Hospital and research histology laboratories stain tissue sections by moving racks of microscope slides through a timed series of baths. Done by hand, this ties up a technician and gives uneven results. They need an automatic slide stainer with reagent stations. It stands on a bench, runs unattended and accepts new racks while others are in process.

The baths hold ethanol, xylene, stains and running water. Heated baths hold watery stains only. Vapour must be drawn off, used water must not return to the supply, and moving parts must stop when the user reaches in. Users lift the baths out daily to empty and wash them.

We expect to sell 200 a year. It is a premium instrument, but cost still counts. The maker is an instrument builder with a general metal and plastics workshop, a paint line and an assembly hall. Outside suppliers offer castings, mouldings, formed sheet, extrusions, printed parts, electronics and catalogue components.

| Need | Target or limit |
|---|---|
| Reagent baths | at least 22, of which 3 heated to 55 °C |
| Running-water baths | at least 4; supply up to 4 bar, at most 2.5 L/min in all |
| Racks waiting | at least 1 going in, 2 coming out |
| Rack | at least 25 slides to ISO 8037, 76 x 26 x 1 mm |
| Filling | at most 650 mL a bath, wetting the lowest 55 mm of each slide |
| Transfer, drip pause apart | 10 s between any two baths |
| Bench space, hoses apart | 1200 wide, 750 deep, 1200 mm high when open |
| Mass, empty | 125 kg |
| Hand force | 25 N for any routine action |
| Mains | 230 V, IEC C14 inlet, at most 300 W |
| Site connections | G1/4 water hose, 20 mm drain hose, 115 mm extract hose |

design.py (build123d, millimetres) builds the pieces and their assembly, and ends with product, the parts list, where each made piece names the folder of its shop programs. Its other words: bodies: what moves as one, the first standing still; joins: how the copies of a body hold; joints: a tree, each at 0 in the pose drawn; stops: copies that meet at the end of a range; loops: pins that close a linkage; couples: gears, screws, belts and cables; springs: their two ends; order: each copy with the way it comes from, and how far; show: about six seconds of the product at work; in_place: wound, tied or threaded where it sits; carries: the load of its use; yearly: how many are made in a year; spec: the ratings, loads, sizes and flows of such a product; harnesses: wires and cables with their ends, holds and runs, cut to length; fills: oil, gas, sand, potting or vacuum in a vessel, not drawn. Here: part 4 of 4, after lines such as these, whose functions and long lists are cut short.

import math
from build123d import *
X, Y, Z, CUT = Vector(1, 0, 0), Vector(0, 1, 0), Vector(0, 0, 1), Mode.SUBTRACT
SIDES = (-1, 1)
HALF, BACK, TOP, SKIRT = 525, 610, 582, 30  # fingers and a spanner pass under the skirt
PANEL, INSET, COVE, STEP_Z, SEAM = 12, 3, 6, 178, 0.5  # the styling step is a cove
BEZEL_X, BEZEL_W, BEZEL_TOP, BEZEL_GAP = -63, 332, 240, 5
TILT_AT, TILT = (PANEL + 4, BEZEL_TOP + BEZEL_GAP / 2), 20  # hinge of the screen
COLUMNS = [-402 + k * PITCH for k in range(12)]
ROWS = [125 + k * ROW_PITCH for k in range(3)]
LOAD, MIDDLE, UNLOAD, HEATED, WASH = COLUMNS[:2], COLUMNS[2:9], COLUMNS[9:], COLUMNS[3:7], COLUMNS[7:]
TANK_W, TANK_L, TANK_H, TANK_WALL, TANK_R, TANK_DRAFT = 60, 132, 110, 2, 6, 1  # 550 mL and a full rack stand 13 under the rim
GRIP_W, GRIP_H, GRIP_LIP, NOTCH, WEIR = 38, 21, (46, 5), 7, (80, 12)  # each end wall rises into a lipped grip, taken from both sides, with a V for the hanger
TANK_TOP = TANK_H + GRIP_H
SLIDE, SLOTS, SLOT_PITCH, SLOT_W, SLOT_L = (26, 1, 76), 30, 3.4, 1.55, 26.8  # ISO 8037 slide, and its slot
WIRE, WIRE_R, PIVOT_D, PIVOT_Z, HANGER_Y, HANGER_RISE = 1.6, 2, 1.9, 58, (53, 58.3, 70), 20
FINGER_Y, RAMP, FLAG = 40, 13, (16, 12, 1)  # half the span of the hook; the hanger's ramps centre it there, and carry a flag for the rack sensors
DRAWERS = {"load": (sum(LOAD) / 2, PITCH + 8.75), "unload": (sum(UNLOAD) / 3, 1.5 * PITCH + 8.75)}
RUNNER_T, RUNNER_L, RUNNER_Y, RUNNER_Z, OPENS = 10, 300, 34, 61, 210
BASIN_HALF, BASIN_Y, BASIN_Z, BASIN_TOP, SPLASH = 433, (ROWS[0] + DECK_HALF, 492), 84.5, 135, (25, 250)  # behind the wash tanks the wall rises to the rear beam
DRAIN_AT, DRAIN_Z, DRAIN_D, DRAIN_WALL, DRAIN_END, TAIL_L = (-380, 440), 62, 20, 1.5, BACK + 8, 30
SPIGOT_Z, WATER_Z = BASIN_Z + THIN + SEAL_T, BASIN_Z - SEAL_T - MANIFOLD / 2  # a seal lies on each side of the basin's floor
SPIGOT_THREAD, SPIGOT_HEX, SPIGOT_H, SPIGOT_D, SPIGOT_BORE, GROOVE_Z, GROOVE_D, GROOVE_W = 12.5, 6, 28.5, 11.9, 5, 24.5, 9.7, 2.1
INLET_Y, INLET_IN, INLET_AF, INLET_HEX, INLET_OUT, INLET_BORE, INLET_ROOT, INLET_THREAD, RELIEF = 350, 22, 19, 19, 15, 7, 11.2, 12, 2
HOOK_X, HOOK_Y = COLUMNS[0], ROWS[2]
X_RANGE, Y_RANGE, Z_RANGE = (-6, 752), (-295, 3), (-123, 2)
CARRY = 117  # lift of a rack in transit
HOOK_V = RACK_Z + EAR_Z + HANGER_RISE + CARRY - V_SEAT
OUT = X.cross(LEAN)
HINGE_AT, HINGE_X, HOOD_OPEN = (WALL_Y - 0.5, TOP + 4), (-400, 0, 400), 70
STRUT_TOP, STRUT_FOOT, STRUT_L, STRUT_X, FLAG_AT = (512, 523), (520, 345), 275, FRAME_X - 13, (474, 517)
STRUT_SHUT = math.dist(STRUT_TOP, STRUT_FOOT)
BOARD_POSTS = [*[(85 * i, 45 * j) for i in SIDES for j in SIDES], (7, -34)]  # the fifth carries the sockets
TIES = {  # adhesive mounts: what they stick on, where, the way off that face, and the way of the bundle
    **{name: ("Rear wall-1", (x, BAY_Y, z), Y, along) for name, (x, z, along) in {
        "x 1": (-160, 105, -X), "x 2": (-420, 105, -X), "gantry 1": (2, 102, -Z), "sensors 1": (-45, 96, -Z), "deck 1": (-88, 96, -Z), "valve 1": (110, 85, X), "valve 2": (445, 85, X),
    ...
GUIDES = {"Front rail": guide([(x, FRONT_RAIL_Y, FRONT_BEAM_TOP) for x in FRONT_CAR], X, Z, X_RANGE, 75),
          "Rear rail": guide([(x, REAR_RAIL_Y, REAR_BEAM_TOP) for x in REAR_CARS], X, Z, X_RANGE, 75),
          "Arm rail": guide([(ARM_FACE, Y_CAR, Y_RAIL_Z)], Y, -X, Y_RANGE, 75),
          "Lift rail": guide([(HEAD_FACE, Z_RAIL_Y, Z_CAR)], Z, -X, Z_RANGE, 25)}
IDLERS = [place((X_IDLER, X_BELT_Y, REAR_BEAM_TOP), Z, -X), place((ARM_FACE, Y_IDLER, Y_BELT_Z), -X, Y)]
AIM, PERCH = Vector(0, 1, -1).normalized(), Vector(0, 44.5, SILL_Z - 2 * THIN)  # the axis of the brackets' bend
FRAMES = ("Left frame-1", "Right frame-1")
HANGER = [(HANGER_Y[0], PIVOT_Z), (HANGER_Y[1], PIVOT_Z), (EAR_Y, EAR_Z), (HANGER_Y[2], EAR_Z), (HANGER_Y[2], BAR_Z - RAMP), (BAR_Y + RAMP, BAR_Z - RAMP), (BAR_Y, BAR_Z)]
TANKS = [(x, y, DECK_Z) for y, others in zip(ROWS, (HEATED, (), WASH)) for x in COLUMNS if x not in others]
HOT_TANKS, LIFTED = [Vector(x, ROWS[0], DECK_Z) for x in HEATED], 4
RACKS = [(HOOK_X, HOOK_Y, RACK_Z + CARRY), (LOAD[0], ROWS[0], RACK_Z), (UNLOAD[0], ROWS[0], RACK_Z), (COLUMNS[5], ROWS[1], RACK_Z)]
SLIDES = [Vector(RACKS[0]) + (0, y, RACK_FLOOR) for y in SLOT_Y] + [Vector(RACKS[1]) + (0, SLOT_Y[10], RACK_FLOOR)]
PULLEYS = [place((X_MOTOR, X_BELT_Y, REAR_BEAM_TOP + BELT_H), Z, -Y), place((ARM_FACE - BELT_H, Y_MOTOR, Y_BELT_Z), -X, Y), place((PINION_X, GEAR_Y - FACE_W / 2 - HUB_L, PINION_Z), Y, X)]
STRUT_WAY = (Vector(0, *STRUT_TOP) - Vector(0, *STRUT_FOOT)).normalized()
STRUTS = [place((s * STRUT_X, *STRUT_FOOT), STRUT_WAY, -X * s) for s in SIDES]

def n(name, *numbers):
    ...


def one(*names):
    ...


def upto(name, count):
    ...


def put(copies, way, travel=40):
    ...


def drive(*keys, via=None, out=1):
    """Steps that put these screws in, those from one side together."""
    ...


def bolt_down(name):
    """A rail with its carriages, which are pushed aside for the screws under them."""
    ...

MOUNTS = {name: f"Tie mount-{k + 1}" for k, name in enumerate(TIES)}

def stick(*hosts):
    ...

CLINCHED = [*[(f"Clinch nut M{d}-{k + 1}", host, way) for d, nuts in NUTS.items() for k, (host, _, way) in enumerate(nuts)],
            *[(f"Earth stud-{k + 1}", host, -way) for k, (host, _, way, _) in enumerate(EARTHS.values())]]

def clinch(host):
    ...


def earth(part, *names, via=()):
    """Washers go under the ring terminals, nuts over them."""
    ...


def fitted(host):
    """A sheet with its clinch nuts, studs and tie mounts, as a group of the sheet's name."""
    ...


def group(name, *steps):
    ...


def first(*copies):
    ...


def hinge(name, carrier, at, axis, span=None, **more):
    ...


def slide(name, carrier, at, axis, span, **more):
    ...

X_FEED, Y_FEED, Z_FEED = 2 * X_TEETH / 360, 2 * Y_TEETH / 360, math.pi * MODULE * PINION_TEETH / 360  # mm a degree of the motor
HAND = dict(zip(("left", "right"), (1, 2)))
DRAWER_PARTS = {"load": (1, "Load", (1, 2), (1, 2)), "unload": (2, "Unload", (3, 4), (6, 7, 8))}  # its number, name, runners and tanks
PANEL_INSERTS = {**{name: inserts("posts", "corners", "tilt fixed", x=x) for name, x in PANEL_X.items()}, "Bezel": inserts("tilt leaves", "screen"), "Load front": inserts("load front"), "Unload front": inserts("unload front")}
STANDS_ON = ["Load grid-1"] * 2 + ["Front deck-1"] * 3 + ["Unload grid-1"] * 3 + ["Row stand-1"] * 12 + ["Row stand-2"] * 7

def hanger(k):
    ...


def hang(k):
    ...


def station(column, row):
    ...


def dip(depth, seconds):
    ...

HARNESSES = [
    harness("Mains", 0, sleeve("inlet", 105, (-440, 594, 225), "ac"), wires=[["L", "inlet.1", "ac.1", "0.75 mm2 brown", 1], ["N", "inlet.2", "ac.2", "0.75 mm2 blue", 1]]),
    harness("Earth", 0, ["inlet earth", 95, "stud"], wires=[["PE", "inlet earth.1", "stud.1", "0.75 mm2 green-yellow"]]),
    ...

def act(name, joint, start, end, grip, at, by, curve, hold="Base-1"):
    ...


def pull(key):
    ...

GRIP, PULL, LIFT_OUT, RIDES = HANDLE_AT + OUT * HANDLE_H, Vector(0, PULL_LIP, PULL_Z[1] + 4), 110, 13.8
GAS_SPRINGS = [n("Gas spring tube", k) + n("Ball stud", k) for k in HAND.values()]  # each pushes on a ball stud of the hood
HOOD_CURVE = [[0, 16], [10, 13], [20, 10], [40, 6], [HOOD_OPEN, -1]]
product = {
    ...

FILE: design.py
    "joins": [  # the set screws and all screws of gantry, head and lift take thread-locking compound, which is not listed
        *[[c, "Hood-1", "glue"] for c in upto("Hood cheek", 2)],  # solvent cement
        ["Drain neck-1", "Basin-1", "weld"], *[[c, "Drain pipe-1", "weld"] for c in one("Drain neck", "Drain plate", "Hose tail")], ["Exhaust spigot-1", "Rear panel-1", "weld"],  # TIG
        *[[c, "Base-1", "weld"] for c in upto("Bearer", 2)], *[[f"Heated tank side-{k + 1}", f"Heated tank-{k // 2 + 1}", "weld"] for k in range(8)],
        *[[f"{name} pan-1", f"{name} tray-1", "weld"] for name in ("Load", "Unload")], *[[flag, hanger(k)[0], "weld"] for k in range(1, 5) for flag in hanger(k)[1:]],  # spot welds
        *[[c, "Front pan-1", "weld"] for c in upto("Weld stud", 4)], *[[f"Rivet nut-{k + 1}", f"Bearer-{k // 2 + 1}", "crimp"] for k in range(4)],
        *[[f"Check valve-{k}", f"Spigot-{k}", "press"] for k in range(1, 6)],
        *[[hose, port, "press"] for k, hose in enumerate(one("Inlet hose", "Feed hose")) for port in ("Water valve-1", f"Elbow-{k + 1}")],  # pushed into the collets
        *[[MOUNTS[name], tie[0], "glue"] for name, tie in TIES.items()],
        ["Heating pad-1", "Heater plate-1", "glue"], ["Mains inlet-1", "Rear wall-1", "snap"], ["Locking tube-1", "Gas spring rod-2", "press"],
        # Self-clinching: the sheet flows into a knurl and a groove, which are not drawn
        *[[c, host, "press"] for c, host, _ in CLINCHED], *[[c, "Rear wall-1", "press"] for c in upto("Standoff", len(BOARD_POSTS))], *[[c, "Filter frame-1", "press"] for c in upto("Fan post", 4)],
        *[[c, f"{name}-1", "press"] for name, copies in PANEL_INSERTS.items() for c in copies],  # knurled, and melted in
        *[[c, "Basin-1", "rests"] for c in upto("Row stand", 2)], ["Front deck-1", "Front pan-1", "rests"], *[[f"{name} grid-1", f"{name} pan-1", "rests"] for name in ("Load", "Unload")],
        # The wash tanks are also pushed over their spigots' O-rings
        *[[f"Tank-{k}", deck, "rests"] for k, deck in enumerate(STANDS_ON, 1) if k != LIFTED], *[[c, "Front pan-1", "rests"] for c in upto("Heated tank", 4)], *[[c, "Row stand-2", "rests"] for c in upto("Wash tank", 5)],
        *[[f"Slide rack-{k}", f"Hanger-{k}", "linked"] for k in (1, 3, 4)], ["Hanger-3", "Tank-6", "rests"], ["Hanger-4", "Tank-14", "rests"],
        *[[c, "Slide rack-1", "rests"] for c in upto("Slide", SLOTS)],
    ],
    "joints": [
        hinge("hood", "frame", (0, *HINGE_AT), -X, (0, HOOD_OPEN), holds_by=["Gas spring tube-1", "Gas spring rod-1"]),
        *[j for (side, k), at in zip(HAND.items(), STRUTS) for j in (hinge(f"{side} rod", "frame", at.position, X), slide(f"{side} tube", f"{side} rod", at.position, STRUT_WAY, (0, STRUT_L - STRUT_SHUT)))],
        hinge("screen", "frame", (BEZEL_X, *TILT_AT), -X, (0, TILT), holds_by=["Torque hinge-1", "Torque hinge leaf-1"]),
        *[slide(f"{key} drawer", "frame", (x, 180, RUNNER_Z), -Y, (0, OPENS), holds_by=[f"Magnetic catch-{k + 1}", f"Strike plate-{k + 1}"]) for k, (key, (x, half)) in enumerate(DRAWERS.items())],
        hinge("x drive", "frame", PULLEYS[0].position, Z, [v / X_FEED for v in X_RANGE]), hinge("x idler", "frame", IDLERS[0].position, Z),
        slide("gantry", "frame", GUIDES["Rear rail"]["cars"][0], X, X_RANGE),
        hinge("y drive", "gantry", PULLEYS[1].position, X, [v / Y_FEED for v in Y_RANGE]), hinge("y idler", "gantry", IDLERS[1].position, X),
        slide("head", "gantry", GUIDES["Arm rail"]["cars"][0], Y, Y_RANGE),
        hinge("z drive", "head", PULLEYS[2].position, Y, [v / Z_FEED for v in Z_RANGE], holds_by=["Z motor-1", "Z motor shaft-1"]),
        slide("lift", "head", GUIDES["Lift rail"]["cars"][0], Z, Z_RANGE),
        slide("carried rack", "lift", RACKS[0], Z, (0, RIDES), holds_by="load"),  # a tank lifts it off the hook; raised, it is shut in between hook and rack guide
        slide("new rack", "load drawer", RACKS[1], Z, (0, LIFT_OUT), loose=True, comes_out=True, after={"load drawer": OPENS}),
        hinge("bail", "new rack", Vector(RACKS[1]) + Z * PIVOT_Z, Y, (-142, 142), holds_by="hand", after={"load drawer": OPENS, "new rack": LIFT_OUT}),
        slide("new slide", "new rack", SLIDES[-1], Z, (0, 60), loose=True, comes_out=True, after={"load drawer": OPENS, "new rack": LIFT_OUT, "bail": 90}),
        slide("lifted tank", "frame", TANKS[LIFTED - 1], Z, (0, LIFT_OUT), loose=True, comes_out=True, after={"hood": HOOD_OPEN}),
    ],
    "loops": [{"between": [f"{side} tube", "hood"], "at": (s * STRUT_X, *STRUT_TOP), "axis": X} for side, s in zip(HAND, SIDES)],
    "springs": [{"copy": f"Gas spring rod-{k}", "from": ["frame", (s * STRUT_X, *STRUT_FOOT)], "to": ["hood", (s * STRUT_X, *STRUT_TOP)]} for k, s in zip(HAND.values(), SIDES)],
    "couples": [
        {"follows": "x idler", "drive": "x drive", "between": ["X idler-1", "X pulley-1"], "belt": "X belt-1"},
        {"follows": "gantry", "drive": "x drive", "ratio": X_FEED, "between": ["Belt clamp-1", "X pulley-1"], "belt": "X belt-1"},
        {"follows": "y idler", "drive": "y drive", "between": ["Y idler-1", "Y pulley-1"], "belt": "Y belt-1"},
        {"follows": "head", "drive": "y drive", "ratio": Y_FEED, "between": ["Belt clamp-2", "Y pulley-1"], "belt": "Y belt-1"},
        {"follows": "lift", "drive": "z drive", "ratio": Z_FEED, "between": ["Gear rack-1", "Pinion-1"]},
    ],
    "stops": [
        {"joint": "hood", "at": 0, "between": ["Hood-1", "Sill-1"]}, {"joint": "hood", "at": HOOD_OPEN, "between": ["Hood hinge leaf-1", "Hood hinge-1"]},
        {"joint": "carried rack", "at": 0, "between": ["Hanger-1", "Hook-1"]}, {"joint": "carried rack", "at": RIDES, "between": ["Hanger flag-1", "Rack guide-1"]},
        {"joint": "screen", "at": 0, "between": ["Bezel-1", "Base-1"]}, {"joint": "screen", "at": TILT, "between": ["Bezel-1", "Centre panel-1"]},
        *[stop for key, (k, name, runners, tanks) in DRAWER_PARTS.items() for stop in ({"joint": f"{key} drawer", "at": 0, "between": [f"Strike plate-{k}", f"Magnetic catch-{k}"]},
                                                                                     {"joint": f"{key} drawer", "at": OPENS, "between": [f"Runner rail-{runners[0]}", f"Runner-{runners[0]}"]})],
        *[{"joint": joint, "at": at, "between": [car, f"Buffer-{k + 1}"]} for k, (joint, at, car) in enumerate(zip(
            ["gantry"] * 2 + ["head"] * 2 + ["lift"] * 2, X_RANGE + Y_RANGE + Z_RANGE, upto("Rear carriage", 2) + ["Arm carriage-1"] * 2 + ["Lift carriage-1"] * 2))],
    ],
    "order": [
        *first("Base-1"), *put(upto("Bearer", 2), -Z), *clinch("Base-1"), *stick("Base-1"), *[s for part in ("Rivet nut", "Foot nut", "Levelling foot") for s in put(upto(part, 4), -Z)], *earth("Lock washer", "bond"),
        *[s for host in (*FRAMES, "Right slide wall-1", "Left slide wall-2") for s in fitted(host) + put(f"@{host[:-2]}", Z, 250)],
        *put(["Left slide wall-1", "Right slide wall-2"], Z, 250), *drive("frames", "slide walls"),
        *put("Sensor-6", -X), *put("Sensor-7", X), *drive("drawer sensors", via=Z * 250, out=6), *put(upto("Magnetic catch", 2), Z), *drive("catches"), *put("X chain-1", Z, 100), *drive("x chain"),
        *[s for name, copies in PANEL_INSERTS.items() for s in group(name, first(f"{name}-1"), put(copies, Y, 10))],
        *group("screen", first("@Bezel"), put(one("Touch screen", "Screen glass"), Y), drive("screen"), put("@Centre panel", Z), put(upto("Torque hinge", 2) + upto("Torque hinge leaf", 2), Y), drive("tilt fixed", "tilt leaves")),
        *put("@screen", -Y, 60), *put("@Left corner", -Y), *put("@Right corner", -Y), *drive("posts", "corners", via=Z * 300, out=52),
        *[s for key, (k, name, runners, tanks) in DRAWER_PARTS.items() for s in group(
            f"{key} drawer", first(f"{name} tray-1"), put(f"{name} pan-1", Z), put(f"{name} grid-1", Z), *[put([f"Runner-{r}", f"Runner rail-{r}"], way) for r, way in zip(runners, (-X, X))], drive(f"{key} tray"),
            put(f"@{name} front", -Y), drive(f"{key} front"), put(n("Strike plate", k), Y, 10), drive(f"{key} strike")) + put(f"@{key} drawer", -Y, 350)], *drive("runners"),
        *group("front beam", first("Front beam-1"), bolt_down("Front rail"), put(upto("Sensor bracket", 5), -Z), drive("perches"), put(upto("Sensor", 5), AIM), drive("rack sensors"), stick("Front beam-1")),
        *put("@front beam", Z), *drive("front beam"), *put("Sill-1", Z), *drive("sill"),
        *group("front pan", first("Front pan-1"), put(upto("Weld stud", 4), -Z), put("Heater plate-1", -Z), put(upto("Thick washer", 4), -Z), put(upto("Heater nut", 4), -Z), put("Heating pad-1", -Z)),
        *put("@front pan", Z, 300), *drive("pan"), *put("Front deck-1", Z, 200),
        *put("Water inlet-1", X), *put("Inlet nut-1", -X), *put("Elbow-1", -X), *put("Inlet hose-1", -Y), *put("Water valve-1", -Y), *drive("valve"),
        *group("manifold", first("Manifold-1"), put("Screw plug-1", -X), put("Backflow guard-1", X), put("Elbow-2", X)),
        *[s for k in range(1, 6) for s in group(f"spigot {k}", first(f"Spigot-{k}"), put(f"Check valve-{k}", -Z), put(f"O-ring-{k}", Z))],
        *group("basin", first("Basin-1"), put("Drain neck-1", -Z), *[put(part, Y) for part in one("Drain pipe", "Drain plate", "Hose tail")], put(n("Bonded seal", 6, 7, 8, 9, 10), -Z), put("@manifold", -Z),
               put(upto("Bonded seal", 5), Z), *[put(f"@spigot {k}", Z) for k in range(1, 6)], put("Bonded seal-11", X), put("Level sensor-1", X), put("Sensor nut-1", -X)),
        *put("@basin", Z, 450), *drive("drain"), *put("Feed hose-1", -Y), *put(upto("Row stand", 2), Z, 400),
        *group("rear beam", first("Rear beam-1"), bolt_down("Rear rail"), put(n("Buffer", 1, 2), Z), put(one("X motor", "X motor shaft"), -Z), drive("x motor"),
               put("X pulley-1", Z), put("Set screw-1", X), put("Idler plate-1", Z), drive("x idler"), *[put(part, Z) for part in ("Shim-1", "X idler-1", "Shim-2", "Shoulder screw-1")], put("Sensor-8", Z), drive("x home"),
               [{"put": ["X belt-1"], "in_place": "wound"}]),
        *put("@rear beam", Z, 60), *drive("rear beam", "basin"),
        *put("Belt clamp-1", Z), *put(one("Front leg", "Rear leg"), Z), *drive("front foot", "rear foot", "x clamp"), *stick("Rear leg-1"),
        *group("lift motor", first("Lift bracket-1"), stick("Lift bracket-1"), put(one("Z motor", "Z motor shaft"), -Y), drive("z motor"), put("Pinion-1", Y), put("Set screw-3", -Z)),
        *group("hook", first("Hook-1"), put("Gear rack-1", X), drive("gear rack")),
        *group("tower", first("Tower cover-1"), *[fitted(f"{side} tower cheek-1") + put(f"@{side} tower cheek", -Z, 70) for side in ("Left", "Right")], drive("cheeks")),
        *group("arm", first("Arm beam-1"), stick("Arm beam-1"), bolt_down("Arm rail"), put(n("Buffer", 3, 4), -X), put(["Idler plate-2", "Sensor-9"], -X), drive("y idler", "y home"),
               *[put(part, -X) for part in ("Shim-3", "Y idler-1", "Shim-4", "Shoulder screw-2")], put(["Belt clamp-2", *upto("Motor spacer", 4)], -X), put("Y pulley-1", -X), put(one("Y motor", "Y motor shaft"), -X), drive("y motor"), put("Set screw-2", -Z),
               [{"put": ["Y belt-1"], "in_place": "wound"}], put("Y chain-1", Z, 50), drive("y chain"), put("Head plate-1", -X), put(n("Thick washer", 5, 6, 7, 8), -X), drive("head", "y clamp"),
               bolt_down("Lift rail"), put([*n("Buffer", 5, 6), "Lift sensor-1"], -X), drive("z home"), put("@lift motor", -Y, 90), drive("lift bracket"),
               put("Lift block-1", -X), put("@hook", -X), drive("hook"), [{"put": ["Rack guide-1"], "path": [Y * 1, -X * 150]}], drive("guide")),
        *put("@arm", Z, 160), *drive("legs"), *fitted("Chain carrier-1"), *put("@Chain carrier", Y), *drive("carrier"),
        *group("filter box", first("Filter frame-1"), put(upto("Fan post", 4), -Y), stick("Filter frame-1"), put("Grommet-3", -X, 10), put("Fan-1", Y), drive("fan")),

        *group("rear wall", first("Rear wall-1"), clinch("Rear wall-1"), stick("Rear wall-1"), put(upto("Standoff", len(BOARD_POSTS)), -Y), put(upto("Grommet", 2) + upto("Large grommet", 4), -Y), put("Hood sensor-1", -Y), drive("hood"),
               put("Mains inlet-1", -X), put(one("Power supply", "Control board"), Y), put("@filter box", Y, 60), drive("supply", "board"), drive("filter box", via=Y * 60), earth("Lock washer", "stud", "supply stud", "wall")),
        {"put": ["@rear wall"], "path": [[0, 0, 100], [0, 100, 0]]}, *drive("wall"), *earth("Earth nut", "stud", "supply stud"), *earth("Earth nut", "wall", "bond", via=[Z * 70, Y * 50]),
        *put("Arm cover-1", X), *drive("arm cover"), *put("@tower", Z, 70), *drive("tower"),
        *group("rear panel", first("Rear panel-1"), put("Exhaust spigot-1", Y), clinch("Rear panel-1"), earth("Lock washer", "panel"), earth("Earth nut", "panel")), *put("@rear panel", Y),  # its earth nut is drawn tight last, while the panel is held off
        *drive("rear panel"), *put("Carbon filter-1", Y, 50), *put("Filter door-1", Y), *drive("door"),
        *[{"put": [f"Tank-{k + 1}" for k, (x, y, z) in enumerate(TANKS) if x <= COLUMNS[2] and y in rows], "path": [Z * lift, X * 250, Z * 450]} for rows, lift in ((ROWS[:1], 30), (ROWS[1:], 8))],
        *put([f"Tank-{k + 1}" for k, at in enumerate(TANKS) if at[0] > COLUMNS[2]] + upto("Wash tank", 5), Z, 450),
        *[s for k in range(1, 5) for s in group(f"heated tank {k}", first(f"Heated tank-{k}"), put(f"Heated tank side-{2 * k - 1}", -X), put(f"Heated tank side-{2 * k}", X)) + put(f"@heated tank {k}", Z, 450)],
        *[s for k in range(2, 5) for s in group(f"rack {k}", first(f"Slide rack-{k}"), *[put(n("Slide", SLOTS + 1), Z, 70)] * (k == 2), hang(k)) + put(f"@rack {k}", Z, 115)],
        *group("rack 1", first("Slide rack-1"), put(upto("Slide", SLOTS), Z, 70)), {"put": ["@rack 1"], "path": [-Y * 150, Z * 350]}, *hang(1),
        *group("hood", first("Hood-1"), put("Hood cheek-1", -X), put("Hood cheek-2", X), fitted("Hood rail-1"), put("@Hood rail", -Z, 80),
               *[put([f"{part}-{k}" for part in ("Gas spring rod", "Gas spring tube", "Ball stud", "Ball post")] + ["Locking tube-1"] * (k - 1), way) for k, way in ((1, X), (2, -X))],
               put(upto("Hood hinge", 3) + upto("Hood hinge leaf", 3), Z), drive("hood leaves"), put("Handle-1", OUT), put(upto("Nylon washer", 2), -OUT), drive("handle")),
        *put("@hood", Z, 300), *drive("wall leaves", "struts"), *put("Left cover-1", -X), *put("Right cover-1", X), *drive("covers"),
    ],
    "show": [
        {"light": True, "seconds": 0.3}, {"move": station(4, 1), "seconds": 0.8}, dip(CARRY, 0.5), dip(CARRY - 30, 0.2), dip(CARRY, 0.2), dip(0, 0.5),
        {"move": station(8, 2), "seconds": 0.7}, dip(CARRY, 0.5), dip(0, 0.5), {"move": station(11, 0), "seconds": 0.7}, dip(CARRY, 0.5),
        {"move": {"hood": HOOD_OPEN, "load drawer": OPENS, "screen": TILT}, "seconds": 1.2},
    ],
    "harnesses": HARNESSES,
    "carries": [{"on": [deck], "newtons": 7.5 * tanks} for deck, tanks in (("Row stand-1", 12), ("Row stand-2", 12), ("Front pan-1", 7), ("Load pan-1", 2), ("Unload pan-1", 3))],
    "fills": [{"in": tank, "of": "water", "litres": 0.55} for tank in upto("Tank", len(TANKS))],
    "spec": {
        "size": [2 * HALF, None, 600], "grams": 105000, "volts": 230, "watts": 200, "hot": dict.fromkeys(one("Heating pad", "Heater plate"), 95),
        "mates": [["Slide rack-2", "slide slot"], ["Slide-1", "slide"], ["Water inlet-1", "G1/4"]],
        "wetted": one("Tank", "Wash tank", "Heated tank", "Heated tank side", "Slide rack", "Hanger", "Hook", "Rack guide", "Front pan", "Load pan", "Unload pan", "Basin", "Row stand", "Drain neck", "Drain pipe", "Water inlet", "Manifold", "Spigot", "O-ring", "Bonded seal"),
        "meets": ["water", "ethanol", "xylene"], "range_c": [10, 65],
        "flows": [*[{"of": "water", "bar": 4, "in": (HALF + 20, INLET_Y, WATER_Z), "out": (x, ROWS[2], SPIGOT_Z + SPIGOT_H - 2), "bore": 4} for x in WASH],
                  {"of": "water", "bar": 0, "in": (*DRAIN_AT, BASIN_Z - 2), "out": (DRAIN_AT[0], DRAIN_END + TAIL_L - 2, DRAIN_Z), "bore": 15}],
        "work": [{"drive": f"{axis} drive", "by": "motor", "out": out, "travel": span[1] - span[0], "newtons": newtons, "rated": rated}
                 for axis, out, span, newtons, rated in (("x", "gantry", X_RANGE, 22, 650), ("y", "head", Y_RANGE, 10, 420), ("z", "lift", Z_RANGE, 5, 420))],
        "loads": [{"on": "Hook-1", "newtons": 5, "way": -Z, "at": (HOOK_X, HOOK_Y + FINGER_Y, HOOK_V)}, {"in": "Manifold-1", "bar": 4}],
        "acts": [
            act("door open", "hood", 0, HOOD_OPEN, "Handle-1", GRIP, GAS_SPRINGS, HOOD_CURVE),
            act("lift", "lifted tank", 0, LIFT_OUT, f"Tank-{LIFTED}", Vector(TANKS[LIFTED - 1]) + (GRIP_LIP[0] / 2, TANK_L / 2 + 2, TANK_TOP - 1), [], [[0, 7], [LIFT_OUT, 7]]),
            act("door shut", "hood", HOOD_OPEN, 0, "Handle-1", GRIP, GAS_SPRINGS, [[angle, 8 - force] for angle, force in HOOD_CURVE[::-1]]),
            pull("load"),
            act("lift rack", "new rack", 0, LIFT_OUT, "Hanger-2", Vector(RACKS[1]) + Z * HANGER[-1][1], [], [[0, 0.6], [LIFT_OUT, 0.6]]),
            act("swing hanger aside", "bail", 0, 90, "Hanger-2", Vector(RACKS[1]) + Z * HANGER[-1][1], [["Hanger-2", "Slide rack-2"]], [[0, 0.01], [90, 0.01]], hold="Slide rack-2"),
            act("thin pick", "new slide", 0, 60, f"Slide-{SLOTS + 1}", SLIDES[-1] + Z * (SLIDE[2] - 6), [], [[0, 0.05], [60, 0.05]], hold="Slide rack-2"),
            act("drawer shut", "load drawer", OPENS, 0, "Load front-1", (DRAWERS["load"][0], 0, 140), ["Magnetic catch-1", ["Runner-1", "Runner rail-1"]], [[OPENS, 2], [6, 2], [2, -1], [0, -10]]),
            act("tilt screen", "screen", 0, TILT, "Bezel-1", (BEZEL_X, PANEL, SKIRT + 5), [["Torque hinge-1", "Torque hinge leaf-1"], "friction hinges"], [[0, 12], [TILT, 14]]),
            pull("unload"),
        ],
    },
}
